We need a robotic pan-tilt camera head for news and talk studios that run several cameras with one operator. It has to aim a full studio rig (camera, box lens and prompter, 70 kg together, up to 7.5 kg·m² about either axis) and return to stored shots within 60 arcseconds. Pan 359°, tilt ±50°, 60°/s on both, with 60°/s² for normal moves and 120°/s² at the peak. Rigs differ: the centre of gravity sits 70 to 115 mm above the camera's base. If the power fails, the camera must stay where it is. People talk next to it, so no fan.

It bolts to our customers' pedestals: flat top, four 3/8-16 UNC bolts on a 111 mm circle, entering 12 mm at most. Cameras fix with 3/8-16 screws from below. It takes 100 to 240 V through an IEC C14 inlet and is driven over Ethernet. The pedestal's emergency stop comes as two 12 V loops, and either must stop the head. Parked level, it should stay within 480 mm long, 260 mm wide and 540 mm high, and under 28 kg so that two people can rig it. IP40 is enough indoors.

We expect to sell 200 a year. Aim for €6,000 in parts and labour per head, and no more than €40,000 in tooling for the lot. We have lathes, mills, a laser, a press brake, welding, printers, a paint line and a small electronics bench. Outside we can call on foundries and die casters, moulders, forges, gear cutters, extruders, stampers, spring makers, heat treaters and grinders. A belt change should be a job for a service engineer on site, with no realignment afterwards.

The designer's answer:

**What 70 kg asks of two axes**

The rig weighs 70 × 9.81 = 687 N. At 60°/s² (1.05 rad/s²), 7.5 kg·m² needs 7.9 N·m, and at 120°/s² it needs 15.7 N·m. Those are modest torques. Gravity is the larger danger: with the centre of gravity 115 mm above the tilt axis, a tilt of 50° gives 687 × 0.115 × sin 50° = 61 N·m.

A spring balance could cancel that, but it would need setting for every rig. I put the load's centre of gravity on the tilt axis instead. The camera then hangs in a cradle whose deck lies below the axis, and the motor only accelerates it and holds the remaining imbalance.

**One column, not two**

A yoke with two columns would carry the cradle at both ends. But a second plate at the same distance from the pan axis would leave 194 mm between the two, which shuts in the camera and prompter, and it adds a column and a bearing to line up. One column leaves that side open.

The price is an overhung load. The tilt bearings' middle lies 166 mm from the load's centre, so they carry 687 × 0.166 = 114 N·m. Two angular-contact bearings, 80 × 100 × 10, stand back to back with their centres 54 mm apart, and take this as a couple of about 2.1 kN. The pan joint gets the same pair.

The body is therefore an L: a low arm over the pan axis and a column at its end, with the tilt axis 372.5 mm above the mounting face. That height lets the cradle be set one 32 mm step lower and still swing over the arm, with about 3 mm to spare.

**A drive without play at a price we can pay**

The ratio is 60. One gear stage with a 15-tooth pinion of module 1 would need a 900-tooth wheel, 932 mm across. Strain-wave reducers fit and have no play, but two sets would take too much of the €6,000. I use a toothed belt, 15 to 75 teeth, then a helical gear pair, 15 to 180 teeth. The belt keeps the fast stage quiet, and 60°/s asks only 600 rpm of the motor.

The wheel is split. Three springs of 84 N at 84 mm radius push its loose half round, and hold the mesh shut up to 3 × 84 × 0.084 = 21 N·m. An absolute encoder on the wheel itself measures the joint after belt and gears.

Both motors are 48 V brushless servos on a NEMA 23 face. At 85% efficiency:

- Tilt: 0.32 N·m rated and 0.95 peak give 16 and 48 N·m. The need is 7.9 and 15.7, plus up to 16 of imbalance. Holding that much takes all the rated torque, so moves then draw on the peak.
- Pan: 0.21 and 0.63 N·m give 10.7 and 32 N·m. The turning body adds about 1 kg·m², so the need is about 9 and 18.

The wheels are tempered 42CrMo4 with induction-hardened teeth, since the peak torque puts 48 / 0.0932 = 515 N on a 6 mm face and the springs add 227 N. The pinions are case-hardened 16MnCr5. Both joints share every drive piece but the motor and its fixings, so most of them are made at 400 a year or more.

**Holding still, and stopping**

Each motor has a spring-applied brake of 0.6 N·m, or 36 N·m at the joint. Hanging a 10 kg prompter 0.4 m forward already gives 39 N·m, so an 8 mm pin locks the cradle level for loading. A sector on the tilt wheel keeps the pin out at every other angle.

Tilt ends on elastomer buffers at ±53°. A run at full speed brings 4.1 J, and 16 N·m of imbalance over the last 10° adds 2.8 J. The buffers take 10 J, enough with the drive cut. A drive that still pushes with 48 N·m adds 8.4 J over those 10°, which is too much, so a way to cut it in time must be worked out before release.

Pan is harder. Two 18 mm buffers and a 10 mm rib at 73 mm radius use up 36° of the circle, so a fixed stop can't allow 359°. The pan stop is a dog that floats 30° each way in the wheel; the body pushes it along and stops at ±183°.

**Castings for the body, bar and plate for the rest**

Cut from solid, the main housing alone would start as an 80 kg block. Die-casting tools for five large shapes would break the €40,000. Sand casting in A356-T6 suits 200 a year: lower housing, main housing, side cover, tilt housing and platform. Nominal walls are 4 mm, with 1.5° draft on most bosses and ribs, and 2 mm of stock where faces are cut.

The foot, tilt flange and clamp rings are turned from 6061. The back plate is milled from 6061, because its groove and rows of holes set the cradle's position. The spindles are ground 42CrMo4. Flat pieces are laser cut. The pod over the sockets is moulded in PC-ABS V0 from an aluminium tool, and the small trim pieces are printed.

**Fitting different rigs**

The back plate has rows of holes at 32 mm pitch. The platform's side screws run in slots of the same length, so the steps join up. With the plate in its second lowest setting the deck is 95.5 mm below the axis, and sliding the platform up brings it to 63.5 mm. With the plate one step down and the platform at its lowest, it is 127.5 mm.

The load pulls the platform's root against the plate. With the platform slid right up, a jacking screw there carries 687 × 0.108 / 0.0575 = 1.3 kN through a brass pad, and also levels the deck. Hard steel liners protect the cast slots under the side screws.

**Power and wires**

Everything electric rides on the panning body, so no wire inside the head crosses a joint and there is no slip ring. A 48 V, 200 W supply sits in the lower housing and gives its heat to the casting. Peak torque at full speed is about 84 W on both joints together. Each stop loop holds its own relay; either one cuts the drives, and the brakes close. The sockets face down under the pod, and a clip takes the pull of the outside cables.

**Building it and changing a belt**

Each drive unit is built and its belt tensioned on the bench. The pan bearings, spindle and wheel go into the lower housing, then the pan drive slides into mesh. The column is built separately, with its tilt joint, and is lowered on. The tilt drive swings in through the side opening. The cover follows with its boards already on it, then the cradle.

Two shoulder screws beside each pinion locate the drive unit, so it comes out for a new belt and goes back without setting the mesh. The tilt unit leaves through the side opening; for the pan unit the column has to be lifted off its dowels first. A hatch under the lower housing lets the pan belt be inspected and tensioned without that.

**Check against the brief**

- Speed and acceleration: met; with 16 N·m of imbalance, and the cradle and rotor added, the tilt needs about 33 of its 48 N·m at the peak. Repeated moves can then heat the motor more than its rated torque does, so the imbalance it can bear without overheating is still to be worked out.
- Payload 70 kg: to be tested for strength and stiffness.
- Pan 359°, tilt ±50°: met; the buffers lie beyond both. At the lowest cradle setting only about 3 mm is left over the arm, which is to be checked on the first castings.
- Repeatability of 60 arcseconds: to be tested. With the full 16 N·m of imbalance, acceleration can briefly open the tilt mesh.
- Centre of gravity 70 to 115 mm: met, 63.5 to 127.5 mm.
- Size: met, 436 × 235 × 490 mm parked level, against 480 × 260 × 540.
- Mass: met. I aimed at 22.5 kg, and the pieces add up to 3.3 + 13.9 + 7.7 = 24.9 kg, against 28.
- Pedestal face: met; the foot's threads are 12.5 mm deep and blind.
- Camera screws, mains and Ethernet: met, with 10 mm slots in the deck, a C14 inlet, a 100 to 240 V supply and RJ45 sockets.
- Holding without power: met at rest for a balanced rig, 36 N·m against 16, but missed if a 10 kg prompter comes off with the pin out, 36 against up to 39 + 16 = 55. Caught at full speed, the tilt runs on by 4.1 / (36 − 16) = 0.2 rad, or about 12°, once the brake has closed.
- Emergency stop: to be tested.
- No fan: met. Noise and temperature are to be tested.
- IP40: to be tested; labyrinths guard both joints.
- Belt change on site: not met yet, and to be tested. Neither mesh needs setting, but the tilt belt needs the side cover off, and the pan belt the column as well. Stored shots can shift, though: the read head's pins have 0.04 mm of play, which lets the head, 52 mm away from them, move 0.076 mm at 54 mm radius, or 290 arcseconds, and the column's dowels leave 0.1 mm at 102 mm, or 200. Before release, these seats and the drive unit's shoulder screws must locate without play, in a way still to be worked out: 60 arcseconds are only 0.016 mm at the read head, too little for a closer sliding fit.
- Cost and tooling: not costed; quotes must show whether €6,000 a head and €40,000 of tooling are kept. Shared joints, standard motor frames and belts, and sand patterns serve them.

Three trade-offs remain. A dead head has no hand release: it takes about 90 N at 0.4 m to push it through the brake. The outside cables need a slack loop for the pan. And the user must balance the rig to within 16 / 687 = 23 mm. Pulling the pin on a rig over 36 / 687 = 52 mm out, or taking off a 10 kg prompter without it, can let the rig swing down. A load set too high shows nothing at level, so the tilt servo must be programmed to turn back from any tilt that takes more than 16 N·m to hold. Before release, the pin needs a latch that this servo frees only below 16 N·m. The tilt brake must hold (39 + 16) / 60 = 0.92 N·m plus a margin to be worked out, so a dead head gets harder to push; room for this brake and the latch is still to be checked. The model that follows has none of the changes needed before release: it still has the seats and shoulder screws with play, the pin without a latch and the 0.6 N·m tilt brake, its servo doesn't turn back yet, and nothing in it cuts a pushing drive in time at the buffers.

design.py (build123d, millimetres) builds the pieces and their assembly, and ends with product, the parts list, where each made piece names the folder of its shop programs. Its other words: bodies: what moves as one, the first standing still; joins: how the copies of a body hold; joints: a tree, each at 0 in the pose drawn; holds_by: the pair that keeps a setting, or hand, or load; couples: gears, screws, belts and cables; followers: pushed along until they touch; cables: drawn only; order: each copy with the way it comes from, and how far; show: about six seconds of the product at work; stands: false if it is held, hung or bolted down; mounted: what a wall, door or bench holds; pushed: stays until it is moved on; carries: the load of its use; yearly: how many are made in a year; spec: the ratings, loads, sizes and flows of such a product; drives: what moves each axis; tools: tool points with their payload. Part 1 of 4:

FILE: design.py
"""Robotic studio pan and tilt head for 70 kg of camera, lens and prompter.

The foot stands still. The body pans on it and carries both drives and all electrics; the cradle tilts on the column.
Both joints are built from the same pieces, each drawn about its joint's axis (z), with the motor toward +x.
"""

import math
from functools import cache

from build123d import *


# ---- Axes and body
TILT_Z = 372.5
PAN_RANGE, TILT_RANGE = 179.5, 50
FOOT_D, FOOT_H = 132, 18
DRUM_Z, TUB_Z = 19, 27
SEAM_Z, SEAM_X, SEAM_GAP, SEAM_DEPTH, COVER_LIFT = 95, 205, 2, 1.2, 0.4
NOSE_R, BARREL_R, BARREL_TAPER = 114, 117.5, 2
DISC_X, DISC_D, DISC_T = 121, 220, 9
CORNER_X, BACK_X, BACK_TAPER = 277, 286, 7
TUB_LEAN, TUB_BACK_LEAN, TUB_TAIL_Z = 4, 11, 39
COLUMN_FACE = ((154, 60), (141, 400))  # (x, z) at the foot and the head of the column's leaning inner face
FLANK = [(114, 93), (113, 145), (111, 190), (108.5, 235), (108.5, 275), (111, 320)]  # (half width, z)
ARM_TOP = [(-125, 101, 22), (-65, 180, 35), (-5, 172, 17), (55, 172, 8), (115, 175, 8), (175, 174, 8)]  # control arches: (x, crown z, fall 100 to the side)
COVER_BACK = [(80, 286, 8), (150, 284, 8), (220, 294, 8), (290, 278, 11), (360, 280, 14), (430, 302, 25), (500, 222, 38)]  # control arches: (z, crown x, fall)
COVER_TAPER = ((203, 0), (250, 3), (300, 9.5))  # (x, loss of half width)
ARM_DISH_AT, COVER_DISH_AT, DISH_LEAN = (0, 0, 151), (263, 0, 391), 9
ARM_DISH = ((0, 0), (44, 0), (100, 15))  # (radius, height)
COVER_DISH = ((0, 0), (53, 0), (85, 20))  # (radius, height)
ARM_DISH_BLEND, COVER_DISH_BLEND = 14, 10
LOCK_X, GROOVE_W, GROOVE_Y, BOWL_D, BOWL_Y = 178, (18, 24), 114, 26, 104  # the groove widens from the disc to the bowl
LOCK_BOSS_Y, LOCK_TIP_Y, LOCK_PIN, LOCK_HOLE, LOCK_TRAVEL = 92, 86, 8, 9, 7
BADGE_X, BADGE_Z, BADGE_H, BADGE_Y = 139, 138, 16, 112
KEY_OUTLINE = ((-102, 385), (-95, 364), (-78, 369), (-72, 383))  # (y, z)
TRACKER_X, TRACKER_W, TRACKER_Z, TRACKER_PITCH = 196, 44, 480, 28
TRACKER_PAD, TRACKER_BODY, TRACKER_BOARD = 7, (16, 18), 33
WALL, RIB = 4, 4
STOCK, DRAFT = 2, 1.5  # machining stock and draft of the castings
EDGE_BREAK, SEAM_BREAK_ANGLE = 0.3, 30  # on cut edges that a hand meets
LEDGE_X, LEDGE_D, LEDGE_HOLE = 140, 190, 13.5
RING_R, RING_COUNT, LONG_SCREWS = 103, 12, (2, 5, 7, 10)  # screws round the disc, from the bottom; the long ones reach the cover
JOINT_SCREWS = [(x, side * y) for x, y in ((-72, 72), (-14, 101), (115, 101), (185, 101)) for side in (1, -1)]
JOINT_DOWELS = [(72, 102), (72, -102)]
JOINT_SEAT_Z = 42
DOWEL_PRESS = 0.02  # a pressed dowel's hole is reamed so much under size
COVER_DOWELS = [(104, 135), (-104, 135)]  # (y, z)
SUPPLY_X, SUPPLY_Z, SUPPLY_EAR = 249, 52, 59
EARTH_AT, EARTH_TAG_D, EARTH_TAG_T, EARTH_WASHER_T, EARTH_NUT_H = (236, 84), 9, 0.8, 0.5, 3.2
HATCH_X, HATCH_Z, HATCH_LEAN, HATCH_T = 180, 33.5, 3, 1.21  # sunk in the tub's floor under the pan belt
HATCH_SIZE, HATCH_OPENING, HATCH_PLAY = (116, 88), (90, 62), 1.5
HATCH_SCREWS = [(a * 52, b * 37) for a in (1, -1) for b in (1, -1)]

# ---- Pod and what it shelters
POD = [(200, 320, 103.5, 102), (252, 311, 102.5, 100.5), (305, 299, 104, 96), (358, 285, 108, 86)]  # (z, front corner x, half width at the root, at the front)
POD_ROOT_X, POD_WALL, POD_NOTCH_Z, POD_NOTCH_R, POD_GAP, POD_HORN = 250, 2.5, 395.5, 86, 0.6, 27
POD_HEM_LEAN = 3  # the mould's halves shut on the plane of the pod's lower edge
SLITS, SLIT_H, SLIT_Y, SLIT_LEAN = ((297, 293), (307, 291), (317, 289)), 3.6, 69, 11  # (z of the inner end, x of the outer end)
SLIT_RUN = (8.5, 27)  # along the pod's side, and along its front
GUIDE_X = 287.5
LAMPS, LAMP_Y, LAMP_D, LAMP_L = ((268, 309), (281, 306)), 71, 3, 20  # (z, x of the tip)
SCOOP_X, SCOOP_Y, SCOOP_Z, SCOOP_SAG = 268, 89, (150, 196, 296), (4, 36)  # its lower edge sags, at its floor and at its mouth
POD_POSTS = [(50, 287), (-50, 287), (81, 240), (-81, 240)]  # (y, z)
PANEL_Z, PANEL_T, PANEL_LEG_Z, PANEL_SCREWS = 222, 1.52, 204, [(-60, 211), (60, 211)]
PANEL_OUTLINE = ((272, 86), (282, 86), (282, 97), (313, 97))  # (x, half width)
INLET_AT, AUX_AT, LENS_AT, SYNC_AT = (291, 48), (301, -42), (301, -72), (285, -58)  # the D-sub stands in the outer row, where its hood clears the scoop
INLET_CUT, NETWORK_CUT, AUX_CUT, AUX_PITCH, LENS_D, SYNC_D = (28, 47), (16, 16), (11.4, 28.8), 33.3, 10, 6  # IEC 60320 C14, RJ45, D-sub DA shell
JACK_POST_H = 4.5
BAIL_WIRE, BAIL_L, BAIL_OPEN, BAIL_PIVOT = 1.6, 62, 30, (0, -13, -4.5)  # the inlet's cord retainer, swung open
TIE_X, TIE_AT, TIE_PITCH, TIE_W, TIE_T = 277, (-58, 192), 30, 8, 1.9  # bar under the signal sockets
LOOM_X, LOOM_SCREW, LOOM_DROP, LOOM_D, LOOM_W, LOOM_BAND, LOOM_TAB_T = 282, (82, 189), 17, 15, 12, 2, 1.6  # clip for all the outside cables
P_CLIP_LIFT = 0.2  # of a P-clip's loop above its seat
NETWORK_AT = [(301, 8), (301, -12), (283, -34)]
WINDOW_Y, WINDOW_Z, WINDOW_R = 43, (254, 284), 8
PANEL_EARTH, COVER_EARTH = (283, 16), (-6, 240)  # (x, y) and (y, z)
SEAL_T, SEAL_NOSE_X = 5, 316.3
SEAL_OUTSIDE = ((268, 90), (277.2, 90.8), (275.5, 100.6), (314.2, 100))  # (x, half width) before it is squeezed
SEAL_INSIDE = ((268, 83), (284, 83), (284, 95), (310.5, 95))
CLIP_W, CLIP_H, CLIP_WAY, CLIP_MOUTH = 12, 4, (8, 3.5), 2  # width, and height, size and side opening of the way through it
CORD_Y, CORD_Z, CORD_PITCH, CORD_SCREW_PITCH, CORD_CLAMP_H = 33, 234, 4, 20, 7  # clamp of the mains wires
SLEEVE_D, EARTH_D = 3.4, 2.4
BOARD_T = 1.6
CONTROLLER_X, CONTROLLER_Z, CONTROLLER_W, CONTROLLER_H = 252, 266, 150, 100
CONTROLLER_HOLES = [(a * 69, b * 44) for a in (1, -1) for b in (1, -1)]
LIGHT_X, LIGHT_Y, LIGHT_Z, LIGHT_W, LIGHT_H = 282, 74, 291, 26, 58
LIGHT_HOLES = [(-8, -16), (9, -16)]
KEY_PAD_X, KEY_SCREWS, KEY_AT, KEY_STOCK = 246, [(-86, 394), (-86, 356)], (-87, 376), 1.5
KEY_FACE_X, KEY_LEAN = 265.4, (10, 19)  # the middle of the key's face, which looks so many degrees up and forward
KEY_SKIN, TOUCH_D, TOUCH_T, TOUCH_BORE = 1.5, 10, 4, 11.5

# ---- Cradle
PLATE_X, PLATE_BACK_X, PLATE_W = 100, 117, 180
PLATE_TOP_Z, PLATE_SHOULDER_Z, PLATE_BOTTOM_Z, PLATE_HIP_Z = 490, 484, 210, 232
PAD_X, PAD_W, PAD_TOP_Z, PLATE_BEVEL = 97, 97, 457, 1
PITCH = 32
CENTRE_HOLES = [TILT_Z + k * PITCH for k in range(-4, 3)]
EDGE_HOLES, EDGE_X = CENTRE_HOLES[2:], 108
TICKS = [z + PITCH / 2 for z in CENTRE_HOLES[1:6]]
POCKET_Y, POCKET_WEB, POCKET_R, POCKET_DEPTH, POCKET_BEVEL = (56, 83), 9, 3.5, 14, 2.5
CENTRE_SEAT_X = 103.5
TONGUE_W, TONGUE_H, GROOVE_FIT = 19.95, 3, 20
DECK_Z, DECK_T, DECK_W, DECK_BEVEL, SKIRT_Z = 277, 11, 235, 2, 260
TIP_X, TIP_T, TIP_Z, TIP_W, ROOT_X, ROOT_Z, ROOT_W = -93, 13, 243, 196, 95.5, 237, 118
CROSS_RIBS, CROSS_RIB_Z = (-25, 25), 246
SPINE_W, SPINE_Z, BLOCK_X, BLOCK_Z, JACK_Z = 24, 226, 70, 211, 219
CHEEK_PLAY, CHEEK_SEAT_Y, CHEEK_SEAT_W, SIDE_WASHER_T = 0.05, 96, 11.5, 1.6
LINER_T, LINER_PLAY, LINER_SLOT = 2.28, 0.2, 6.4  # hard seat of a side screw
CHEEK = ((241, 99, 115, 107), (279, 93, 117, 109), (323, 98, 115, 106))  # the platform's side lugs: (z, front x, back x, outer y)
HAUNCH = ((255, 88, 97), (260, 87, 89), (279, 86, 88))  # under the deck a lug's front runs into the root web: (z, x at its inner side, x at its outer side)
CHEEK_ROOT_X, CHEEK_BLEND, TIP_R = 93, 6.35, 5
JACK_PAD_D, JACK_PAD_T, JACK_SEAT_D = 13, 10, 13.5
PAD_RING_D, PAD_RING_CORD, PAD_GROOVE_W, PAD_RING_AT = 11, 1.5, 2, 7  # O-ring 11 x 1.5
SEAT_LEAD_X, SEAT_LEAD_ANGLE, SEAT_LEAD_R = 92.4, 15, 2  # the ring's lead-in to ISO 3601-2: where it ends, its angle and its blend into the seat
CAMERA_SLOT_X, CAMERA_SLOT_Y, CAMERA_SLOT_W = (-50, 0, 50), (26, 96), 10  # for 3/8-16 UNC camera screws

# ---- Joint, along its axis from the housing's outer face
MOUNT_PCD, MOUNT_D, MOUNT_PITCH = 111, 9.525, 1.588  # four-bolt flat base, 3/8-16 UNC
MOUNT_TAP, MOUNT_DEPTH = 12.5, 15  # blind, for bolts that enter 12 at most; a longer one can't reach the turning body
BEARING_D, BEARING_OD, BEARING_W = 80, 100, 10  # 71816
LIP_W, LIP_D, SPACER_L, HUB_D = 4, 94, 44, 120
HUB_L = LIP_W + 2 * BEARING_W + SPACER_L
NIP = 0.6  # hub and spindle end short of the bearings by more than two rings may be under width (0.5), so that the screws clamp the rings
HUB_END = HUB_L - NIP
RELIEF_D, RELIEF_W = 70, (16, 51)  # lightens the spindle between its threads
COLLAR_D, SPINDLE_BORE, SPINDLE_END, SPINDLE_PCD = 87, 60, -1, 70
CLAMP_D, CLAMP_T, CLAMP_PCD, CLAMP_TAP = 123, 6, 110, 11
FLANGE_T, FOOT_RECESS_D, FOOT_WEB = 12, 50, 3
COLLAR_PLAY, SPIGOT_PLAY, REGISTER_PLAY, DISC_PLAY, RIM_H, SPIGOT_L = 0.08, 0.04, 0.12, 0.12, 3.5, 4
MODULE, HELIX, SHIFT, BACKLASH, PINION_TEETH, WHEEL_TEETH = 1, 15, 0.3, 0.08, 15, 180
CENTRES = MODULE * (PINION_TEETH + WHEEL_TEETH) / 2 / math.cos(math.radians(HELIX))
WHEEL_W, WEB_T, FACE_W, LOOSE_PLAY, REGISTER_D, REGISTER_H = 75, 4, 6, 0.1, 154, 3
MESH_W = WHEEL_W + FACE_W
WEB_HOLES, WEB_HOLE_R, WEB_HOLE_D = (-16, 6, 28, 152, 174, 196, 246, 294), 64, 18
SPRING_R, SPRING_D, SPRING_WIRE, SPRING_L, SPRING_FREE = 84, 6, 1.2, 16, 19.5  # 3 x 84 N hold the mesh shut to 21 Nm
SPRING_ANGLES, KEEPER_ANGLES, KEEPER_HOLE = (0, 120, 240), (60, 180, 300), 6.5
SPRING_BED_W, SPRING_BED_L = 7, 22  # takes the spring at its free length
WIND = math.degrees((SPRING_FREE - SPRING_L) / SPRING_R)  # the loose wheel is laid on so far back, and wound up to the setting pin
SETTING_ANGLE, SETTING_D, SETTING_L, SETTING_SEAT = 30, 5, 8, 2.2  # a pin here holds both halves in line, on the hobber and while the pinion goes in
PARK_R, PARK_ANGLE = 70, 260  # where that pin is kept
SCALE_ID, SCALE_OD, SCALE_T, SCALE_PCD, SCALE_W = 80, 106, 5, 92, 78  # magnetic encoder ring
LUG_AT, LUG_ARC, LUG_HEAD, LUG_BOSS = -90, 120, 18, 12  # sector on the tilt wheel: its middle, and the angles of the whole, of each end and of the boss
LUG_R, LUG_WALL, LUG_END, NOTCH_TOP = (63, 84), 6, 45.5, 53
LUG_PIN_R, LUG_SCREW_ANGLES, LUG_DOWEL_ANGLES = 69, (-55, 0, 55), (-47, 47)
DOG_AT, DOG_R, DOG_W, DOG_ARC, DOG_TRAVEL, DOG_SLOT, DOG_PLAY = 90, 68, 10, 28, 30, 7, 0.1  # floating stop of the pan joint
DOG_SOLE, DOG_END, PADDLE_R, DOG_SCREW_ANGLES = 70, 49, (66, 85), (-12, 12)
PAN_STOP, TILT_STOP = 183, 53  # where the buffers touch
BUFFER_R, BUFFER_W, BUFFER_D, BUFFER_BASE, BUFFER_H, BUFFER_STUD = 73, 58, 21, 16, 18, 8
STOP_RIB_T, STOP_RIB_TOP, STOP_RIB_END = 10, 67, 84

# ---- Drive unit
BASE_W, BASE_T, BASE_U, BASE_V = 45, 6.35, (87, 224), 58
BASE_TOP = BASE_W + BASE_T
BASE_SCREWS = [(u, side * 50) for u in (100, 205) for side in (1, -1)]
FITTED_SCREWS, PLAIN_SCREWS = BASE_SCREWS[:2], BASE_SCREWS[2:]  # the pair beside the pinion locates the unit, and so the mesh and the read head
FITTED_D, FITTED_L, FITTED_SEAT, BASE_TAP = 6, 10, 4.4, 15
SMALL_D, SMALL_OD, SMALL_W, SMALL_SPACER, SMALL_AT = 10, 22, 6, 10, 48  # 6900
SMALL_TOP = SMALL_AT + 2 * SMALL_W + SMALL_SPACER
CARRIER_D, CARRIER_FLANGE_D, CARRIER_FLANGE_T, CARRIER_PCD, CARRIER_LIP_D, CARRIER_LIP_T = 27, 43, 4, 35, 19, 1.5
WAVE_H = 1.5  # the fitted height of the bearings' spring
CARRIER_TOP = SMALL_TOP + WAVE_H + CARRIER_LIP_T
PINION_W, PINION_NECK = (74, 88), 13
BELT_PITCH, BELT_TEETH, BELT_W, BELT_T, BELT_AT, PITCH_LINE = 3, 110, 15, 1.2, 28, 0.38  # HTD 330-3M-15
LARGE_TEETH, SMALL_TEETH = 75, 15
GROOVE_DEPTH, GROOVE_R, GROOVE_FLARE, GROOVE_TIP_R = 1.28, 0.91, 8, 0.3  # HTD 3M
LARGE_R, SMALL_R = (teeth * BELT_PITCH / 2 / math.pi - PITCH_LINE for teeth in (LARGE_TEETH, SMALL_TEETH))
PULLEY_W = (BELT_AT - 0.5, BELT_AT + BELT_W + 0.5)
PULLEY_HUB_D, PULLEY_NOSE_D, KEY_W, KEY_L, KEY_DEPTH, KEYWAY_DEPTH = 17.5, 14, 3, 18, 1.8, 1.4
STRAIGHT = BELT_PITCH * (BELT_TEETH - (LARGE_TEETH + SMALL_TEETH) / 2)
MOTOR_U = CENTRES + (STRAIGHT + math.sqrt(STRAIGHT**2 - 8 * (LARGE_R - SMALL_R) ** 2)) / 4
MOTOR_W, MOTOR_PILOT, MOTOR_PITCH, MOTOR_SHAFT, MOTOR_TRAVEL = 57, 38.1, 47.14, 6.35, 2  # NEMA 23
PAN_MOTOR_L, TILT_MOTOR_L, MOTOR_FLANGE_T, BRAKE_L, ENCODER_L = 70, 76, 8, 18, 12
NUT_BAR_W, NUT_BAR_T = 9, 4.76
SERVO_U, SERVO_L, SERVO_W, SERVO_LIFT = 142, 38, 140, 8
SERVO_HOLES = [(a * 14, b * 50) for a in (1, -1) for b in (1, -1)]
ARM_PILLARS, ARM_LIFT, ARM_T = [(106, 32), (106, -32)], 40, 4.76
PILLAR_D, PILLAR_FOOT, PILLAR_FOOT_L, PILLAR_PRESS, PILLAR_PIN = 11, 8, 6, 0.04, 6
ARM_SHIM = 0.5  # chosen to set the reader's gap
READER_U, READER_PITCH, READER_GAP, READER_HOLE = 54, 20, 0.3, 3.2
CLIP_SCREW, LEAD_TURN = (76, -21), -15  # clip that holds the reader's lead above the screw heads on the wheel
LEAD_D, LEAD_DROP, LEAD_W, LEAD_BAND, LEAD_TAB_T = 4.2, 10, 6, 1, 2
ARM_W = BASE_TOP + ARM_LIFT + ARM_SHIM
SWING_AT, SWING, SWING_DROP = (221, 0, 286), 25, 9  # the tilt unit's way out: its tail swings over the pan motor, and its belt then passes under the wheel

# ---- Headers on the boards: name: (kind, poles, x, y). Only the larger kind carries 48 V, with another number of poles for each job
POWER, SIGNAL = "Header", "Signal header"
PLUGS = {POWER: ("XH", 2.5, 5.7, 10), SIGNAL: ("PH", 2, 4.5, 8)}  # JST series, pitch, width, height with the plug
SERVO_HEADERS = {"bus": (POWER, 6, 0, -42), "axis": (SIGNAL, 6, 0, -33), "rotor": (SIGNAL, 6, 0, 65), "motor": (POWER, 3, 0, 33), "brake": (POWER, 2, 0, 42), "lock": (SIGNAL, 3, 0, -65)}
TOP_ROW = 45
CONTROLLER_HEADERS = {"supply": (POWER, 4, 36, -42), "pan": (POWER, 6, 54, -42), "tilt": (POWER, 6, 58, -22), "key": (SIGNAL, 3, 67, 32), "tracker": (SIGNAL, 5, -1, TOP_ROW),
                      "rear lights": (SIGNAL, 5, -55, TOP_ROW), "net 1": (SIGNAL, 4, -41, TOP_ROW), "net 2": (SIGNAL, 4, -28, TOP_ROW), "serial": (SIGNAL, 4, -15, TOP_ROW),
                      "aux": (SIGNAL, 8, 16, TOP_ROW), "sync": (SIGNAL, 2, 30, TOP_ROW), "lens": (SIGNAL, 6, 42, TOP_ROW), "front lights": (SIGNAL, 5, 57, TOP_ROW)}
LIGHT_PADS = (-6, -25)

# ---- Screws: size: (pitch, clearance hole)
THREAD = {2.5: (0.45, 2.9), 3: (0.5, 3.4), 4: (0.7, 4.5), 5: (0.8, 5.5), 6: (1, 6.6)}
SUNK_HEAD = 2.24  # across a countersunk head, in diameters

PAN = Location((0, 0, DRUM_Z))
HATCH = Pos(HATCH_X, 0, HATCH_Z) * Rot(Y=-HATCH_LEAN)
TILT_X = PLATE_BACK_X + FLANGE_T - SPINDLE_END
TILT = Location(Plane((TILT_X, 0, TILT_Z), x_dir=(0, 0, -1), z_dir=(1, 0, 0)))
UP, DOWN = (Align.CENTER, Align.CENTER, Align.MIN), (Align.CENTER, Align.CENTER, Align.MAX)


# ================================================================ features


def polar(radius, angles):
    return [(radius * math.cos(math.radians(a)), radius * math.sin(math.radians(a))) for a in angles]


def circle_of(diameter, count, start=0):
    return polar(diameter / 2, [start + k * 360 / count for k in range(count)])


def facing(way, *points):
    """Places at the points, with their z along way."""
    return [Location(Plane(point, z_dir=way)) for point in points]


def on_top(z, points):
    return [Pos(x, y, z) for x, y in points]


def underneath(z, points):
    return [Pos(x, y, z) * Rot(X=180) for x, y in points]


def drilled(places, d, depth):
    with Locations(*places):
        Cylinder(d / 2, depth, align=DOWN, mode=Mode.SUBTRACT)


def tapped(places, size, depth, pitch=None):
    """A blind thread, with its core hole three pitches deeper."""
    pitch = pitch or THREAD[size][0]
    drilled(places, round(size - pitch, 1), depth + 3 * pitch)
    drilled(places, size, depth)


def countersunk(places, size, depth):
    """A clearance hole with the seat of an ISO 10642 head."""
    drilled(places, THREAD[size][1], depth)
    with Locations(*places):
        Cone(size / 2, SUNK_HEAD * size / 2, (SUNK_HEAD - 1) * size / 2, align=DOWN, mode=Mode.SUBTRACT)


def eased(places, d):
    """Breaks the mouths of holes of d."""
    with Locations(*[place * Pos(Z=-1 - EDGE_BREAK) for place in places]):
        Cone(d / 2 - 1, d / 2 + 1 + EDGE_BREAK, 2 + EDGE_BREAK, align=UP, mode=Mode.SUBTRACT)


def turned(points, axis=Axis.Z, plane=Plane.XZ, mode=Mode.ADD):
    """Revolves a section of (radius, height) corners; a third number chamfers that corner."""
    with BuildSketch(plane) as section:
        Polygon(*chamfered(points), align=None)
    revolve(section.sketch, axis, mode=mode)


def chamfered(points):
    corners = []
    for before, (r, z, *size), after in zip(points[-1:] + points[:-1], points, points[1:] + points[:1]):
        for other in (before, after) if size else ():
            length = math.dist((r, z), other[:2])
            corners.append((r + (other[0] - r) * size[0] / length, z + (other[1] - z) * size[0] / length))
        corners += [] if size else [(r, z)]
    return corners


def ring_section(bore, outside, low, high, edge=0.3):
    return [(bore / 2, low, edge), (outside / 2, low, edge), (outside / 2, high, edge), (bore / 2, high, edge)]


def boss(places, d, length, draft=DRAFT):
    """Cast bosses, d across at their tops and thicker toward their roots."""
    with Locations(*places):
        Cone(d / 2 + length * math.tan(math.radians(draft)), d / 2, length, align=DOWN)


def wall_boss(at, up, outward, d, length, draft=DRAFT):
    """A cast boss that runs on into the wall beside it."""
    with BuildSketch(Plane(at, x_dir=outward, z_dir=up)) as top:
        SlotCenterPoint((9, 0), (18, 0), d)
    extrude(top.sketch, -length, taper=-draft)


def rib(start, end, top, depth, thickness=RIB):
    """A cast rib that stands along z between two places in plan."""
    run = Vector(*end) - Vector(*start)
    with BuildSketch(Plane.XY.offset(top)) as crest:
        with Locations(Vector(*start) + run / 2):
            Rectangle(run.length, thickness, rotation=math.degrees(math.atan2(run.Y, run.X)))
    extrude(crest.sketch, -depth, taper=-DRAFT)


def vault(rows, plane_at, wall=0):
    """A solid under a flowing roof, which control arches (place, crown, fall) span; with a wall, the room under it."""
    half, net = 125, []
    for k, (at, crown, fall) in enumerate(rows):
        before, after = rows[max(k - 1, 0)], rows[min(k + 1, len(rows) - 1)]
        crown -= wall * math.hypot(1, (after[1] - before[1]) / (after[0] - before[0]))
        sag = fall * (1 + wall / 100) * (half / 100) ** 2
        net.append([plane_at(at).from_local_coords(p) for p in ((-half, crown - sag), (0, crown + sag), (half, crown - sag))])
    with BuildPart() as solid:
        extrude(Face.make_bezier_surface(net), 200, dir=-plane_at(0).y_dir)
    return solid.part


# ================================================================ skin

ARM_DISH_PLANE = Plane(ARM_DISH_AT, x_dir=(0, 1, 0), z_dir=Vector(0, 0, 1).rotate(Axis.Y, -DISH_LEAN))
COVER_DISH_PLANE = Plane(COVER_DISH_AT, x_dir=(0, 1, 0), z_dir=Vector(1, 0, 0).rotate(Axis.Y, -DISH_LEAN))


def dish(profile, wall=0):
    """The hollow of a shallow dish, sunk deeper by a wall."""
    with BuildPart() as hollow:
        with BuildSketch(Plane.XZ) as section:
            Polygon(*[(r + (r > 0) * wall / 4, z - wall) for r, z in profile], (0, profile[-1][1] + 5), align=None)
            fillet(section.vertices().sort_by(Axis.X)[-2], 12 + wall)
        revolve(axis=Axis.Z)
    return hollow.part


def dish_rim(builder):
    """Where the dish that was just cut runs out into the skin."""
    return builder.edges(Select.LAST).filter_by(GeomType.BSPLINE)


def tub_plan(side, back):
    """The tub's outline behind the pan axis, drawn in at its sides and at its back."""
    half = NOSE_R - 0.1 - side
    with BuildSketch() as plan:
        with BuildLine():
            Polyline((SEAM_X - 15, half), (0, half), (0, -half), (SEAM_X - 15, -half))
            for way in (1, -1):
                TangentArc((SEAM_X - 15, way * half), (CORNER_X - back, way * (half - BACK_TAPER)), tangent=(1, 0))
            ThreePointArc((CORNER_X - back, half - BACK_TAPER), (BACK_X - back, 0), (CORNER_X - back, BACK_TAPER - half))
        make_face()
        fillet(plan.vertices().group_by(Axis.X)[-1], 6)
    return plan.sketch


@cache
def tub_skin(wall=0):
    """The tub as a solid: a drum round the pan axis and a shallower tail. With a wall, the room in it."""
    top, rise_x = SEAM_Z + STOCK, 70
    with BuildPart() as tub:
        for z, side, back in ((top, 0, 0), (DRUM_Z, TUB_LEAN, TUB_BACK_LEAN)):
            with BuildSketch(Plane.XY.offset(z)):
                add(tub_plan(wall + side, wall + back))
        loft()
        with BuildSketch(Plane.XZ):
            with BuildLine():
                Polyline((300, TUB_TAIL_Z + wall), (300, 0), (-10, 0), (-10, TUB_Z + wall), (rise_x, TUB_Z + wall))
                TangentArc((rise_x, TUB_Z + wall), (300, TUB_TAIL_Z + wall), tangent=(1, 0))
            make_face()
        extrude(amount=BARREL_R, both=True, mode=Mode.SUBTRACT)
        fillet(tub.edges().filter_by(lambda e: e.bounding_box().max.Z < 50 and e.center().X > 1 and abs(e.center().X - rise_x) > 0.1), 4)
        with BuildSketch(Plane.XZ) as drum:
            Polygon((0, DRUM_Z + wall), (NOSE_R - TUB_LEAN - wall, DRUM_Z + wall), (NOSE_R - wall, top), (0, top), align=None)
            fillet(drum.vertices().group_by(Axis.Y)[0].sort_by(Axis.X)[-1], 3)
        revolve(axis=Axis.Z)
    return tub.part


@cache
def main_skin(wall=0):
    """Arm, column and barrel as one solid. With a wall, the room in them."""
    (foot_x, foot_z), (head_x, head_z) = COLUMN_FACE
    with BuildPart() as crook:  # the air over the arm
        with BuildSketch(Plane.XZ):
            Polygon((-122, foot_z), (foot_x + wall, foot_z), (head_x + wall, head_z), (-122, head_z), align=None)
        extrude(amount=122, both=True)
        add(vault(ARM_TOP, Plane.YZ.offset, wall), mode=Mode.SUBTRACT)
        fillet(crook.edges().filter_by(lambda e: e.center().X > head_x and 150 < e.center().Z < 200 and abs(e.center().Y) < 5), 8 + wall)
    flank = [(y - wall, z) for y, z in FLANK + [(NOSE_R, TILT_Z - 14)]]
    with BuildPart() as body:
        with BuildSketch(Plane.YZ) as half:
            with BuildLine():
                Spline(*flank)
                Polyline(flank[-1], (0, flank[-1][1]), (0, flank[0][1]), flank[0])
            make_face()
        revolve(axis=Axis.Z, revolution_arc=180)
        with BuildSketch(Plane.YZ):
            add(half.sketch_local)
            mirror(about=Plane.YZ)
        extrude(amount=SEAM_X + STOCK)
        add(crook.part, mode=Mode.SUBTRACT)
        shoulder = body.edges().filter_by(lambda e: 0.1 < abs(e.center().X) < 160 and e.center().Z < 350 and e.bounding_box().min.Z > 100)
        fillet(shoulder.filter_by(lambda e: math.hypot(min(e.center().X, 0), e.center().Y) > 95), 3 if wall else 5)
        front, back, mouth = LEDGE_X if wall else DISC_X, SEAM_X + STOCK, BARREL_R - BARREL_TAPER - wall
        with BuildSketch(Plane.XZ) as barrel:
            Polygon((front, TILT_Z), (front, TILT_Z + mouth), (back, TILT_Z + BARREL_R - wall), (back, TILT_Z), align=None)
            fillet(barrel.vertices().group_by(Axis.X)[0].sort_by(Axis.Y)[-1], 3 if wall else 1.5)
        revolve(axis=Axis((0, 0, TILT_Z), (1, 0, 0)))
        add(ARM_DISH_PLANE.location * dish(ARM_DISH, wall), mode=Mode.SUBTRACT)
        fillet(dish_rim(body), ARM_DISH_BLEND - wall)
    return body.part


def keyhole(inset):
    """The column's outline across the tilt axis."""
    radius, leave = BARREL_R - inset, math.radians(11)
    flank = [(y - inset, z) for y, z in FLANK] + [(radius * math.cos(leave), TILT_Z - radius * math.sin(leave))]
    with BuildSketch() as outline:
        with BuildLine():
            for way in (1, -1):
                Spline(*[(way * y, z) for y, z in flank], tangents=[(0, 1), (way * math.sin(leave), math.cos(leave))])
            ThreePointArc(flank[-1], (0, TILT_Z + radius), (-flank[-1][0], flank[-1][1]))
            Line(flank[0], (-flank[0][0], flank[0][1]))
        make_face()
    return outline.sketch


@cache
def cover_dome(wall=0):
    """The side cover as a solid, before its dish and scoop."""
    with BuildPart() as cover:
        for x, taper in COVER_TAPER:
            with BuildSketch(Plane.YZ.offset(x)):
                add(keyhole(wall + taper))
        loft()
        add(vault(COVER_BACK, lambda z: Plane((0, 0, z), x_dir=(0, -1, 0)), wall), mode=Mode.INTERSECT)
        fillet(cover.edges().filter_by(lambda e: min(v.X for v in e.vertices()) > SEAM_X + 2 and e.center().Z > 100), 3 if wall > 0 else 4)
    return cover.part


@cache
def cover_skin(wall=0):
    """The side cover with the dish in its crown and the scoop for the plugs. With a wall, the room in it."""
    low, knee, high = SCOOP_Z
    with BuildPart() as scoop:
        for x, bottom, spread, sag in zip((SCOOP_X - wall, BACK_X + 1 - wall), (knee - wall / 5, low - wall / 5), (0, 2), SCOOP_SAG):
            half, top, corner = SCOOP_Y + spread + wall, high + spread + wall, bottom + sag - wall / 2
            with BuildSketch(Plane.YZ.offset(x)) as section:
                with BuildLine():
                    Polyline((half, corner), (half, top), (-half, top), (-half, corner))
                    ThreePointArc((-half, corner), (0, bottom), (half, corner))
                make_face()
                fillet(section.vertices(), 8 + wall)
        loft()
    with BuildPart() as cover:
        add(cover_dome(wall))
        add(COVER_DISH_PLANE.location * dish(COVER_DISH, wall), mode=Mode.SUBTRACT)
        fillet(dish_rim(cover), COVER_DISH_BLEND - wall)
        add(scoop.part, mode=Mode.SUBTRACT)
    return cover.part


@cache
def pod_skin(wall=0):
    """The pod as a solid that reaches into the cover. With a wall, the room in it."""
    with BuildPart() as pod:
        for z, x, root, front in POD:
            with BuildSketch(Plane.XY.offset(z)) as section:
                with BuildLine():
                    Polyline((x - wall, front - wall), (POD_ROOT_X, root - wall), (POD_ROOT_X, wall - root), (x - wall, wall - front))
                    ThreePointArc((x - wall, front - wall), (x + 2 - wall, 0), (x - wall, wall - front))
                make_face()
                fillet(section.vertices().group_by(Axis.X)[-1], 1.5)
        loft()
        with BuildPart(mode=Mode.SUBTRACT):  # the notch round the dish, and the two horns' ends
            for x in (POD_ROOT_X, POD[0][1]):
                more = wall + (x - POD[2][1]) * math.tan(math.radians(DRAFT))
                with BuildSketch(Plane((x, 0, POD_NOTCH_Z), x_dir=(0, 1, 0), z_dir=(1, 0, 0))):
                    Circle(POD_NOTCH_R + more)
                    drop, (far, low) = more / math.cos(math.radians(POD_HORN)), polar(150, [-POD_HORN])[0]
                    Polygon((0, -drop), (far, low - drop), (far, 100), (-far, 100), (-far, low - drop), align=None)
            loft(ruled=True)
    return pod.part


# ================================================================ body

RING = [(RING_R * math.sin(math.tau * k / RING_COUNT), TILT_Z - RING_R * math.cos(math.tau * k / RING_COUNT)) for k in range(RING_COUNT)]
COVER_SCREWS = [RING[k] for k in LONG_SCREWS]
DISC_SCREWS = [at for at in RING if at not in COVER_SCREWS]
TILT_BOSSES = [(v, TILT_Z - u) for u, v in BASE_SCREWS]
SUPPLY_SCREWS = [(SUPPLY_X, SUPPLY_EAR), (SUPPLY_X, -SUPPLY_EAR)]
CONTROLLER_SCREWS = [(y, CONTROLLER_Z + z) for y, z in CONTROLLER_HOLES]
TRACKER_SCREWS = [(TRACKER_X + a * TRACKER_PITCH / 2, b * TRACKER_PITCH / 2) for a in (-1, 1) for b in (1, -1)]
CLAMP_SCREWS = circle_of(CLAMP_PCD, 6, 30)
CORD_SCREWS = [(CORD_Y + side * CORD_SCREW_PITCH / 2, CORD_Z) for side in (1, -1)]
CORD_WAYS = {"green": (-CORD_PITCH, EARTH_D), "brown": (0, SLEEVE_D), "blue": (CORD_PITCH, SLEEVE_D)}  # (place across the clamp, diameter)
TIE_SCREWS = [(TIE_AT[0] + side * TIE_PITCH / 2, TIE_AT[1]) for side in (1, -1)]


def at_x(x, points, way=1):
    """Places (y, z) on a face across the tilt axis that looks along way."""
    return facing((way, 0, 0), *[(x, y, z) for y, z in points])


def bearing_seat(lift=0):
    """Both bearings go in from the inner end, against a lip."""
    end = lift + HUB_END
    turned([(0, lift - 1), (LIP_D / 2, lift - 1), (LIP_D / 2, lift + LIP_W), (BEARING_OD / 2, lift + LIP_W), (BEARING_OD / 2, end - 0.5), (BEARING_OD / 2 + 0.5, end), (0, end)], mode=Mode.SUBTRACT)
    tapped(on_top(end, CLAMP_SCREWS), 4, CLAMP_TAP)


def drive_pads(joint):
    """Four pads for a drive unit; two are reamed for its fitted screws"""
    on_pads = lambda points, above=0: [joint * at for at in on_top(BASE_W + above, points)]
    drilled(on_pads(BASE_SCREWS, 4), 15, 4)
    tapped(on_pads(BASE_SCREWS), 5, BASE_TAP)
    drilled(on_pads(FITTED_SCREWS), FITTED_D - 0.2, FITTED_SEAT + 0.6)
    drilled(on_pads(FITTED_SCREWS), FITTED_D, FITTED_SEAT)


def tracker_bed(wall=0):
    with BuildSketch(Plane.YZ.offset(TRACKER_X)) as notch:
        with Locations((0, TRACKER_Z + 10)):
            RectangleRounded(TRACKER_W + 2 * wall, 20 + 2 * wall, 4 + wall)
    return notch.sketch


def tracker_pocket():
    """The bezel's bed, mostly in the main housing and partly in the cover."""
    extrude(tracker_bed(), TRACKER_W / 2, both=True, mode=Mode.SUBTRACT)


@cache
def hatch_bed():
    """The recess of the belt hatch and the opening in it, as cast"""
    length, width = HATCH_SIZE
    with BuildPart() as bed:
        with BuildSketch(Plane(HATCH)):
            RectangleRounded(length + 2 * HATCH_PLAY, width + 2 * HATCH_PLAY, 6 + HATCH_PLAY)
        extrude(amount=-6, taper=-6)
        with BuildSketch(Plane(HATCH)):
            RectangleRounded(*HATCH_OPENING, 8)
        extrude(amount=WALL + 1, taper=6)
    return bed.part


def hatch_screws(under=0):
    return [HATCH * at for at in underneath(-under, HATCH_SCREWS)]


@cache
def tub_room():
    """What the core leaves hollow"""
    top, hub_top = SEAM_Z + STOCK, DRUM_Z + HUB_L + STOCK
    with BuildPart() as inside:
        boss(on_top(hub_top, [(0, 0)]), HUB_D, HUB_L)
        for x, y in JOINT_SCREWS + JOINT_DOWELS:
            wall_boss((x, y, top + 1), (0, 0, 1), (min(x, 0), y, 0), 12 if (x, y) in JOINT_SCREWS else 10, top - DRUM_Z)
        boss(on_top(DRUM_Z + BASE_W + STOCK, BASE_SCREWS), 13, BASE_W)
        boss(on_top(SUPPLY_Z + STOCK, SUPPLY_SCREWS + [EARTH_AT]), 12, 30)
        rib(*SUPPLY_SCREWS, SUPPLY_Z + STOCK, 29, 6)
        with BuildSketch(Plane(HATCH).offset(WALL)):  # the floor keeps its thickness over the hatch
            with Locations((2, 0)):
                RectangleRounded(HATCH_SIZE[0] + 15, HATCH_SIZE[1] + 11, 2)
        extrude(amount=-8, taper=-6)
        for angle in (70, 116, 158, 202, 244, 290):
            rib(*polar(HUB_D / 2 - 5, [angle]), *polar(NOSE_R, [angle]), 60, 39)
        rib(*polar(HUB_D / 2 - 5, [DOG_AT + 180]), *polar(STOP_RIB_END, [DOG_AT + 180]), DRUM_Z + STOP_RIB_TOP, STOP_RIB_TOP - 2, STOP_RIB_T)  # meets the stop dog's buffers
        for u, v in BASE_SCREWS[:2]:
            rib((25, v), (BASE_SCREWS[-1][0], v), 56, 35)
            rib((u, v), (JOINT_SCREWS[4][0], math.copysign(JOINT_SCREWS[4][1], v)), 54, 33)
    with BuildPart() as room:
        add(tub_skin(WALL))
        add(inside.part, mode=Mode.SUBTRACT)
        turned([(0, DRUM_Z), (LIP_D / 2 - STOCK, DRUM_Z), (BEARING_OD / 2 - STOCK, hub_top), (0, hub_top)])
    return room.part


def tub_rim(inset, below=0):
    """The tub's outline at the seam, or so far below the casting's rim."""
    side, back = (inset + lean * below / (SEAM_Z + STOCK - DRUM_Z) for lean in (TUB_LEAN, TUB_BACK_LEAN))
    with BuildSketch() as rim:
        add(tub_plan(side, back))
        Circle(NOSE_R - side)
    return rim.sketch


def seam_break():
    """One slope breaks both edges of the shadow gap; this is its outline, a gap's height under the lower edge."""
    return tub_rim(EDGE_BREAK - SEAM_GAP * math.tan(math.radians(SEAM_BREAK_ANGLE)), STOCK + SEAM_GAP)


def under_tub(points):
    """Places on the outside of the tub's floor."""
    lowest = lambda x, y: min(at.Z for at, _ in tub_skin().find_intersection_points(Axis((x, y, 0), (0, 0, 1))))
    return [Pos(x, y, lowest(x, y)) * Rot(X=180) for x, y in points]


def make_lower_housing():
    with BuildPart() as burr:
        with Locations((0, 0, SEAM_Z)):
            Box(2 * BACK_X + 2, 2 * NOSE_R + 2, 2 * SEAM_GAP, align=DOWN)
        with BuildSketch(Plane.XY.offset(SEAM_Z - 2 * SEAM_GAP)):
            add(seam_break())
        extrude(amount=2 * SEAM_GAP, taper=SEAM_BREAK_ANGLE, mode=Mode.SUBTRACT)
    with BuildPart() as tub:
        add(tub_skin())
        add(tub_room(), mode=Mode.SUBTRACT)
        add(hatch_bed(), mode=Mode.SUBTRACT)
        drilled(hatch_screws(), 3, WALL + 0.5)
        split(bisect_by=Plane.XY.offset(SEAM_Z), keep=Keep.BOTTOM)
        with BuildSketch(Plane.XY.offset(SEAM_Z - SEAM_GAP)):  # shadow gap of the seam
            add(tub_rim(-3))
            add(tub_rim(SEAM_DEPTH), mode=Mode.SUBTRACT)
        extrude(amount=SEAM_GAP, mode=Mode.SUBTRACT)
        add(burr.part, mode=Mode.SUBTRACT)
        drilled(on_top(DRUM_Z + HUB_END + 4, [(0, 0)]), HUB_D + 2, 4)
        bearing_seat(DRUM_Z)
        drive_pads(PAN)
        with Locations((SUPPLY_X, 0, SUPPLY_Z)):  # bed of the supply
            Box(14, 2 * SUPPLY_EAR + 14, 4, align=UP, mode=Mode.SUBTRACT)
        drilled(on_top(SUPPLY_Z + 4, [EARTH_AT]), 14, 4)
        tapped(on_top(SUPPLY_Z, SUPPLY_SCREWS + [EARTH_AT]), 4, 10)
        drilled(on_top(SEAM_Z, JOINT_SCREWS), THREAD[5][1], SEAM_Z)
        drilled(on_top(JOINT_SEAT_Z, JOINT_SCREWS), 10, JOINT_SEAT_Z)
        eased(under_tub(JOINT_SCREWS), 10)
        drilled(on_top(SEAM_Z, JOINT_DOWELS), 5 - DOWEL_PRESS, 8)
    return tub.part


def hatch_outline():
    with BuildSketch() as outline:
        RectangleRounded(*HATCH_SIZE, 6)
        with Locations(*HATCH_SCREWS):
            Circle(THREAD[3][1] / 2, mode=Mode.SUBTRACT)
    return outline.sketch


def make_belt_hatch():
    """Through it the pan belt is inspected, and the motor's screws are reached to tension it"""
    with BuildPart() as hatch:
        extrude(hatch_outline(), HATCH_T)
    return hatch.part


def lock_bowl():
    """The finger bowl round the lock button."""
    with BuildPart() as bowl:
        with Locations(*facing((0, -1, 0), (LOCK_X, -BOWL_Y, TILT_Z))):
            Cone(BOWL_D / 2 - 3, BOWL_D / 2 + 1, 14, align=UP)
    return bowl.part


@cache
def main_outside():
    with BuildPart() as housing:
        add(main_skin())
        for side in (1, -1):
            with BuildSketch(Plane.XZ.offset(side * GROOVE_Y)):  # the groove at the height of the tilt axis
                with BuildLine():
                    mouth, end = (width / 2 - 1 for width in GROOVE_W)
                    Polyline((LOCK_X, TILT_Z + end), (DISC_X - 2, TILT_Z + mouth), (DISC_X - 2, TILT_Z - mouth), (LOCK_X, TILT_Z - end))
                    ThreePointArc((LOCK_X, TILT_Z - end), (LOCK_X + end, TILT_Z), (LOCK_X, TILT_Z + end))
                make_face()
            extrude(amount=side * 5, taper=-20, mode=Mode.SUBTRACT)
            with BuildSketch(Plane.XZ.offset(side * BADGE_Y)):  # the badge's recess
                with Locations((SEAM_X, BADGE_Z)):
                    RectangleRounded(2 * (SEAM_X - BADGE_X), BADGE_H, 1.5)
            extrude(amount=side * 3, taper=-20, mode=Mode.SUBTRACT)
        add(lock_bowl(), mode=Mode.SUBTRACT)
    return housing.part


@cache
def main_room():
    """What the core leaves hollow"""
    low, back = SEAM_Z - STOCK, SEAM_X + STOCK
    with BuildPart() as inside:
        for x, y in JOINT_SCREWS + JOINT_DOWELS:
            wall_boss((x, y, low - 1), (0, 0, -1), (min(x, 0), y, 0), 11, 45 if x < 0 else 24, draft=0)
        for y, z in COVER_SCREWS + COVER_DOWELS:
            wall_boss((back + 1, y, z), (1, 0, 0), (0, y, max(z - TILT_Z, 0)), 10, 16 if (y, z) in COVER_DOWELS else 11, draft=0)
        boss(at_x(TILT_X + BASE_W + STOCK, TILT_BOSSES), 13, 39)
        boss(facing((0, 1, 0), (LOCK_X, -LOCK_BOSS_Y, TILT_Z)), 28, 24, draft=8)
        extrude(tracker_bed(WALL), TRACKER_W / 2 + WALL, both=True)  # one wall round the bezel's bed, and a boss for each of its screws
        boss(underneath(TRACKER_Z - TRACKER_PAD, TRACKER_SCREWS[:2]), 7, TRACKER_PAD)
        for y, z in TILT_BOSSES[:2]:  # ribs that tie the barrel to the arm
            with Locations((COLUMN_FACE[1][0], y, z)):
                Box(24, RIB, z - TILT_BOSSES[-1][1], align=(Align.MIN, Align.CENTER, Align.MAX))
        for side in (1, -1):  # the wall keeps its thickness behind the grooves and the badges
            for x, y, z, height in ((LEDGE_X, GROOVE_Y, TILT_Z, GROOVE_W[1]), (BADGE_X, BADGE_Y, BADGE_Z, BADGE_H)):
                with Locations((x - WALL, side * (y - WALL + 5), z)):
                    Box(SEAM_X - x + 8, 10, height + 2 * WALL, align=(Align.MIN, Align.CENTER, Align.CENTER))
    with BuildPart() as room:
        add(main_skin(WALL))
        add(inside.part, mode=Mode.SUBTRACT)
    return room.part


def disc_opening():
    """The cored opening and recess for the tilt housing"""
    return TILT * turned_piece([(0, -DISC_T), (DISC_D / 2 - STOCK, -DISC_T), (DISC_D / 2 - STOCK - 0.2, -STOCK), (LEDGE_D / 2 + 0.3, -STOCK), (LEDGE_D / 2, LEDGE_X - TILT_X), (0, LEDGE_X - TILT_X)])

def make_main_housing():
    with BuildPart() as housing:
        add(main_outside())
        add(main_room(), mode=Mode.SUBTRACT)
        add(disc_opening(), mode=Mode.SUBTRACT)
        split(bisect_by=Plane.XY.offset(SEAM_Z), keep=Keep.TOP)
        split(bisect_by=Plane.YZ.offset(SEAM_X), keep=Keep.BOTTOM)
        drilled(at_x(DISC_X, [(0, TILT_Z)], -1), DISC_D + DISC_PLAY, DISC_T)
        drilled(at_x(DISC_X, DISC_SCREWS, -1), 5, LEDGE_X - DISC_X + 0.5)
        drilled(at_x(DISC_X, COVER_SCREWS, -1), THREAD[5][1], SEAM_X - DISC_X)
        drilled(at_x(DISC_X, COVER_SCREWS, -1), LEDGE_HOLE, LEDGE_X - DISC_X + 0.5)  # lets the heads of the fixture's bolts through
        drive_pads(TILT)
        drilled(at_x(SEAM_X, COVER_DOWELS), 5 - DOWEL_PRESS, 8)
        tapped(underneath(SEAM_Z, JOINT_SCREWS), 5, 14)
        drilled(underneath(SEAM_Z, JOINT_DOWELS), 5.1, 9)
        drilled(facing((0, -1, 0), (LOCK_X, -BOWL_Y, TILT_Z)), 14, BOWL_Y - LOCK_BOSS_Y)  # M14 x 1.5 for the lock
        tracker_pocket()
        with BuildSketch(Plane.YZ.offset(SEAM_X)):  # way for the tracking camera's body
            with Locations((0, TRACKER_Z)):
                Rectangle(TRACKER_BODY[1] + 1, 2 * TRACKER_PAD + 2)
        extrude(amount=-(SEAM_X - TRACKER_X + TRACKER_BODY[0] / 2 + 0.5), mode=Mode.SUBTRACT)
        drilled(on_top(TRACKER_Z, TRACKER_SCREWS[:2]), 2.5, TRACKER_PAD)
    return housing.part


def key_outline(play=0):
    with BuildSketch() as outline:
        Polygon(*KEY_OUTLINE, align=None)
        fillet(outline.vertices(), 4)
        if play:
            offset(amount=-play)
    return outline.sketch


@cache
def cover_room():
    """What the core leaves hollow"""
    front = SEAM_X - STOCK
    with BuildPart() as inside:
        for y, z in COVER_SCREWS + COVER_DOWELS:
            wall_boss((front - 1, y, z), (-1, 0, 0), (0, y, max(z - TILT_Z, 0)), 10.5, BACK_X - front, draft=1.1)
        boss(at_x(CONTROLLER_X - STOCK, CONTROLLER_SCREWS, -1), 8, 30)
        boss(at_x(KEY_PAD_X - STOCK, KEY_SCREWS, -1), 8, 25)
        boss(at_x(SCOOP_X - 11, PANEL_SCREWS, -1), 9, 12)
        with BuildSketch(Plane.YZ.offset(front - 1)):
            with Locations((0, TRACKER_Z - TRACKER_PAD + 10)):
                RectangleRounded(TRACKER_W + 10, 20, 3)
        extrude(amount=45, taper=-DRAFT)
    with BuildPart() as room:
        add(cover_skin(WALL))
        add(inside.part, mode=Mode.SUBTRACT)
    return room.part


def window_outline(inset=0):
    """The way for the sockets' leads"""
    with BuildSketch() as outline:
        with Locations((0, sum(WINDOW_Z) / 2)):
            RectangleRounded(2 * (WINDOW_Y - inset), WINDOW_Z[1] - WINDOW_Z[0] - 2 * inset, WINDOW_R - inset)
    return outline.sketch


def cover_openings():
    """As cast."""
    with BuildPart() as openings:
        with BuildSketch(Plane.YZ.offset(KEY_PAD_X)):
            add(key_outline(KEY_STOCK + 0.5))
        extrude(amount=30, taper=-DRAFT)
        with BuildSketch(Plane.YZ.offset(SCOOP_X - 5)):
            add(window_outline())
        extrude(amount=6, taper=-5)
    return openings.part


@cache
def cover_outside():
    """With the bosses in the scoop that take the pull of the outside cables."""
    with BuildPart() as cover:
        add(cover_skin())
        boss(at_x(TIE_X, TIE_SCREWS), TIE_W + 1, TIE_X - SCOOP_X + 1)
        boss(at_x(LOOM_X, [LOOM_SCREW]), LOOM_W, LOOM_X - SCOOP_X)
    return cover.part


def make_side_cover():
    with BuildPart() as cover:
        add(cover_outside())
        add(cover_room(), mode=Mode.SUBTRACT)
        add(cover_openings(), mode=Mode.SUBTRACT)
        with BuildSketch(Plane.YZ.offset(KEY_PAD_X)):
            add(key_outline())
        extrude(amount=30, mode=Mode.SUBTRACT)
        split(bisect_by=Plane.YZ.offset(SEAM_X), keep=Keep.TOP)
        with BuildSketch(Plane.YZ.offset(SEAM_X)):  # shadow gap of the seam
            add(keyhole(-3))
            add(keyhole(SEAM_DEPTH), mode=Mode.SUBTRACT)
        extrude(amount=SEAM_GAP, mode=Mode.SUBTRACT)
        split(bisect_by=Plane.XY.offset(SEAM_Z + COVER_LIFT), keep=Keep.TOP)
        tapped(at_x(SEAM_X, COVER_SCREWS, -1), 5, 13)
        drilled(at_x(SEAM_X, COVER_DOWELS, -1), 5.1, 9)
        for x, points in ((CONTROLLER_X, CONTROLLER_SCREWS), (KEY_PAD_X, KEY_SCREWS)):
            drilled(at_x(x - 4, points, -1), 10, 4)
            tapped(at_x(x, points, -1), 3, 7)
        drilled(at_x(SCOOP_X, PANEL_SCREWS), 4, 11)
        drilled(at_x(SCOOP_X, POD_POSTS), THREAD[3][1], WALL)
        drilled(at_x(SCOOP_X, [COVER_EARTH]), THREAD[4][1], WALL)
        drilled(at_x(SCOOP_X, CORD_SCREWS), 3, WALL)
        drilled(at_x(TIE_X, TIE_SCREWS), 3, TIE_X - SCOOP_X + WALL)
        drilled(at_x(LOOM_X, [LOOM_SCREW]), 5, LOOM_X - SCOOP_X + WALL)
        tracker_pocket()
        drilled(on_top(TRACKER_Z, TRACKER_SCREWS[2:]), 2.5, TRACKER_PAD + 1)
    return cover.part


@cache
def tilt_housing_casting():
    """The disc behind the cradle, with the hub of the tilt bearings and the ribs that carry the buffers."""
    face, rim, recess = -DISC_T - STOCK, DISC_D / 2 + STOCK, FOOT_D / 2 + 1 - STOCK
    with BuildPart() as housing:
        turned([(LIP_D / 2 - STOCK, -STOCK), (recess - 0.5, -STOCK), (recess, face), (rim - 0.3, face), (rim, -STOCK), (rim - 0.2, STOCK), (LEDGE_D / 2 - 8, STOCK), (HUB_D / 2 + 12, 7),
                (HUB_D / 2 + 2, 7, 4), (HUB_D / 2, HUB_L + STOCK), (BEARING_OD / 2 - STOCK, HUB_L + STOCK)])
        for side in (1, -1):
            ends = [Vector(r, side * (BUFFER_H + STOP_RIB_T / 2)).rotate(Axis.Z, stop_turn(side)) for r in (HUB_D / 2 - 12, STOP_RIB_END)]
            rib(*[(end.X, end.Y) for end in ends], STOP_RIB_TOP, STOP_RIB_TOP, STOP_RIB_T)
    return housing.part


def stop_turn(side):
    """Where an end of the stop lug stands when it touches its buffer."""
    return LUG_AT + side * (LUG_ARC / 2 + TILT_STOP)


def buffer_places():
    lean = math.tan(math.radians(DRAFT))
    for side in (1, -1):
        foot = Vector(BUFFER_R, side * (BUFFER_H - (STOP_RIB_TOP - BUFFER_W) * lean), BUFFER_W)
        yield Location(Plane(foot.rotate(Axis.Z, stop_turn(side)), z_dir=Vector(0, -side, lean).rotate(Axis.Z, stop_turn(side))))


def make_tilt_housing():
    ring = circle_of(2 * RING_R, RING_COUNT)
    recess, rim, seat = FOOT_D / 2 + 1, DISC_D / 2, LEDGE_D / 2 - 1
    with BuildPart() as housing:
        add(tilt_housing_casting())
        turned([(0, 0), (recess, 0), (recess, -DISC_T, 0.5), (rim, -DISC_T, 0.5), (rim, 0), (seat, 0), (seat, 8), (seat - 1, 8), (seat - 1, HUB_END), (0, HUB_END)], mode=Mode.INTERSECT)
        bearing_seat()
        drilled(underneath(-DISC_T, ring), THREAD[5][1], DISC_T)
        drilled(underneath(-DISC_T, ring), 9.5, 5.2)
        drilled(list(buffer_places()), 5, STOP_RIB_T + 1)
    return housing.part


def slits(side, fingers=False):
    """The three light slits round one edge of the pod, or the fingers in them. These are mitred, and go in along the corner's diagonal."""
    (side_run, front_run), play = SLIT_RUN, 0.25 * fingers
    inner_end = ((side_run - 8, -4.5), (side_run + 5, 8.5)) if fingers else ((side_run - 8, 0), (side_run + 5, 0))
    corners = (*inner_end, (side_run + 5, front_run + 5), (5 + 2 * play, front_run + 5), (2 * play - 5, front_run - 5))
    with BuildPart() as bar:
        with BuildSketch():
            Polygon(*[(u, side * v) for u, v in corners[::side]], align=None)
        extrude(amount=SLIT_H, both=True)
        with BuildSketch(Plane.XZ):
            with Locations((side_run - 4, 0)):
                Trapezoid(SLIT_H + 0.4 - 2 * play, 20, 90 - DRAFT, rotation=90)
        extrude(amount=50, both=True, mode=Mode.INTERSECT)
    with BuildPart() as bars:
        with Locations(*[Pos(x, side * SLIT_Y, z) * Rot(X=-side * SLIT_LEAN) for z, x in SLITS]):
            add(bar.part)
    return bars.part


def light_screws(side):
    return [(side * LIGHT_Y + y, LIGHT_Z + z) for y, z in LIGHT_HOLES]


POD_HEM = Plane((POD[0][1] + 1, 0, POD[0][0]), z_dir=Vector(0, 0, 1).rotate(Axis.Y, POD_HEM_LEAN))


@cache
def pod_posts():
    """Bosses for the screws of the pod and of its light boards"""
    with BuildPart() as posts:
        for x, points in ((SCOOP_X, POD_POSTS), (LIGHT_X + BOARD_T, light_screws(1) + light_screws(-1))):
            boss(at_x(x, points, -1), 5.4, 60, draft=0.6)
            with Locations(*at_x(x, points)):
                Cone(1.2, 1.05, 13, align=UP, mode=Mode.SUBTRACT)
        add(pod_skin(POD_WALL / 2), mode=Mode.INTERSECT)
    return posts.part


@cache
def pod_outside():
    with BuildPart() as pod:
        add(pod_skin())
        for side in (1, -1):
            add(slits(side), mode=Mode.SUBTRACT)
        drilled(facing((1, 0, 0), *[(x + 2, -LAMP_Y, z) for z, x in LAMPS]), LAMP_D + 0.1, 8)
    return pod.part


@cache
def pod_room():
    """The hollow of the pod, rounded by half a wall where the notch and the horns meet its front and its sides"""
    with BuildPart() as room:
        add(pod_skin(POD_WALL))
        fillet(room.edges().filter_by(lambda e: e.center().X > POD_ROOT_X + 1 and min(v.Z for v in e.vertices()) > POD[2][0]), POD_WALL / 2)
    return room.part


def make_pod():
    with BuildPart() as pod:
        add(pod_outside())
        add(pod_room(), mode=Mode.SUBTRACT)
        add(cover_dome(-POD_GAP), mode=Mode.SUBTRACT)
        add(pod_posts())
        split(bisect_by=POD_HEM, keep=Keep.TOP)
    return pod.part


def light_guide(side):
    """Three fingers that fill the slits, on a block over the lamps."""
    with BuildPart() as block:
        with Locations((GUIDE_X, side * (SLIT_Y + 15), SLITS[1][0] - 3)):
            Box(30, 44, 30, align=(Align.MIN, Align.CENTER, Align.CENTER))
        add(pod_skin(POD_WALL + 0.1), mode=Mode.INTERSECT)
    with BuildPart() as guide:
        add(slits(side, fingers=True))
        add(pod_skin(0.4), mode=Mode.INTERSECT)
        split(bisect_by=Plane.YZ.offset(GUIDE_X), keep=Keep.TOP)
        add(block.part)
    return guide.part


def make_front_light_guide():
    return light_guide(-1)


def make_rear_light_guide():
    with BuildPart() as guide:
        add(mirror(light_guide(-1), Plane.XZ, mode=Mode.PRIVATE))
    return guide.part


KEY_FACE = Location(Plane((KEY_FACE_X, *KEY_AT), z_dir=Vector(1, 0, 0).rotate(Axis.Y, -KEY_LEAN[0]).rotate(Axis.Z, -KEY_LEAN[1])))
TOUCH = KEY_FACE * Pos(Z=-KEY_SKIN) * Rot(X=180)


def make_standby_key():
    """A touch key, flush with the cover. The floor of its pocket lies parallel to its face, and leaves a thin skin over the sensor."""
    with BuildPart() as pocket:
        with Locations(*facing((1, 0, 0), (TOUCH * Pos(Z=TOUCH_T / 2)).position)):
            Cylinder(TOUCH_BORE / 2, 50)
        split(bisect_by=Plane(TOUCH), keep=Keep.TOP)
    with BuildPart() as key:
        with BuildSketch(Plane.YZ.offset(KEY_PAD_X - 1)):
            add(key_outline(0.4))
        extrude(amount=30)
        add(cover_dome(), mode=Mode.INTERSECT)
        with BuildSketch(Plane.YZ.offset(KEY_PAD_X)):
            with Locations(Vector(KEY_SCREWS[0]) / 2 + Vector(KEY_SCREWS[1]) / 2):
                SlotCenterToCenter(math.dist(*KEY_SCREWS), 16, rotation=90)
        extrude(amount=-3)
        drilled(at_x(KEY_PAD_X, KEY_SCREWS), 3.8, 3)
        add(pocket.part, mode=Mode.SUBTRACT)
    return key.part
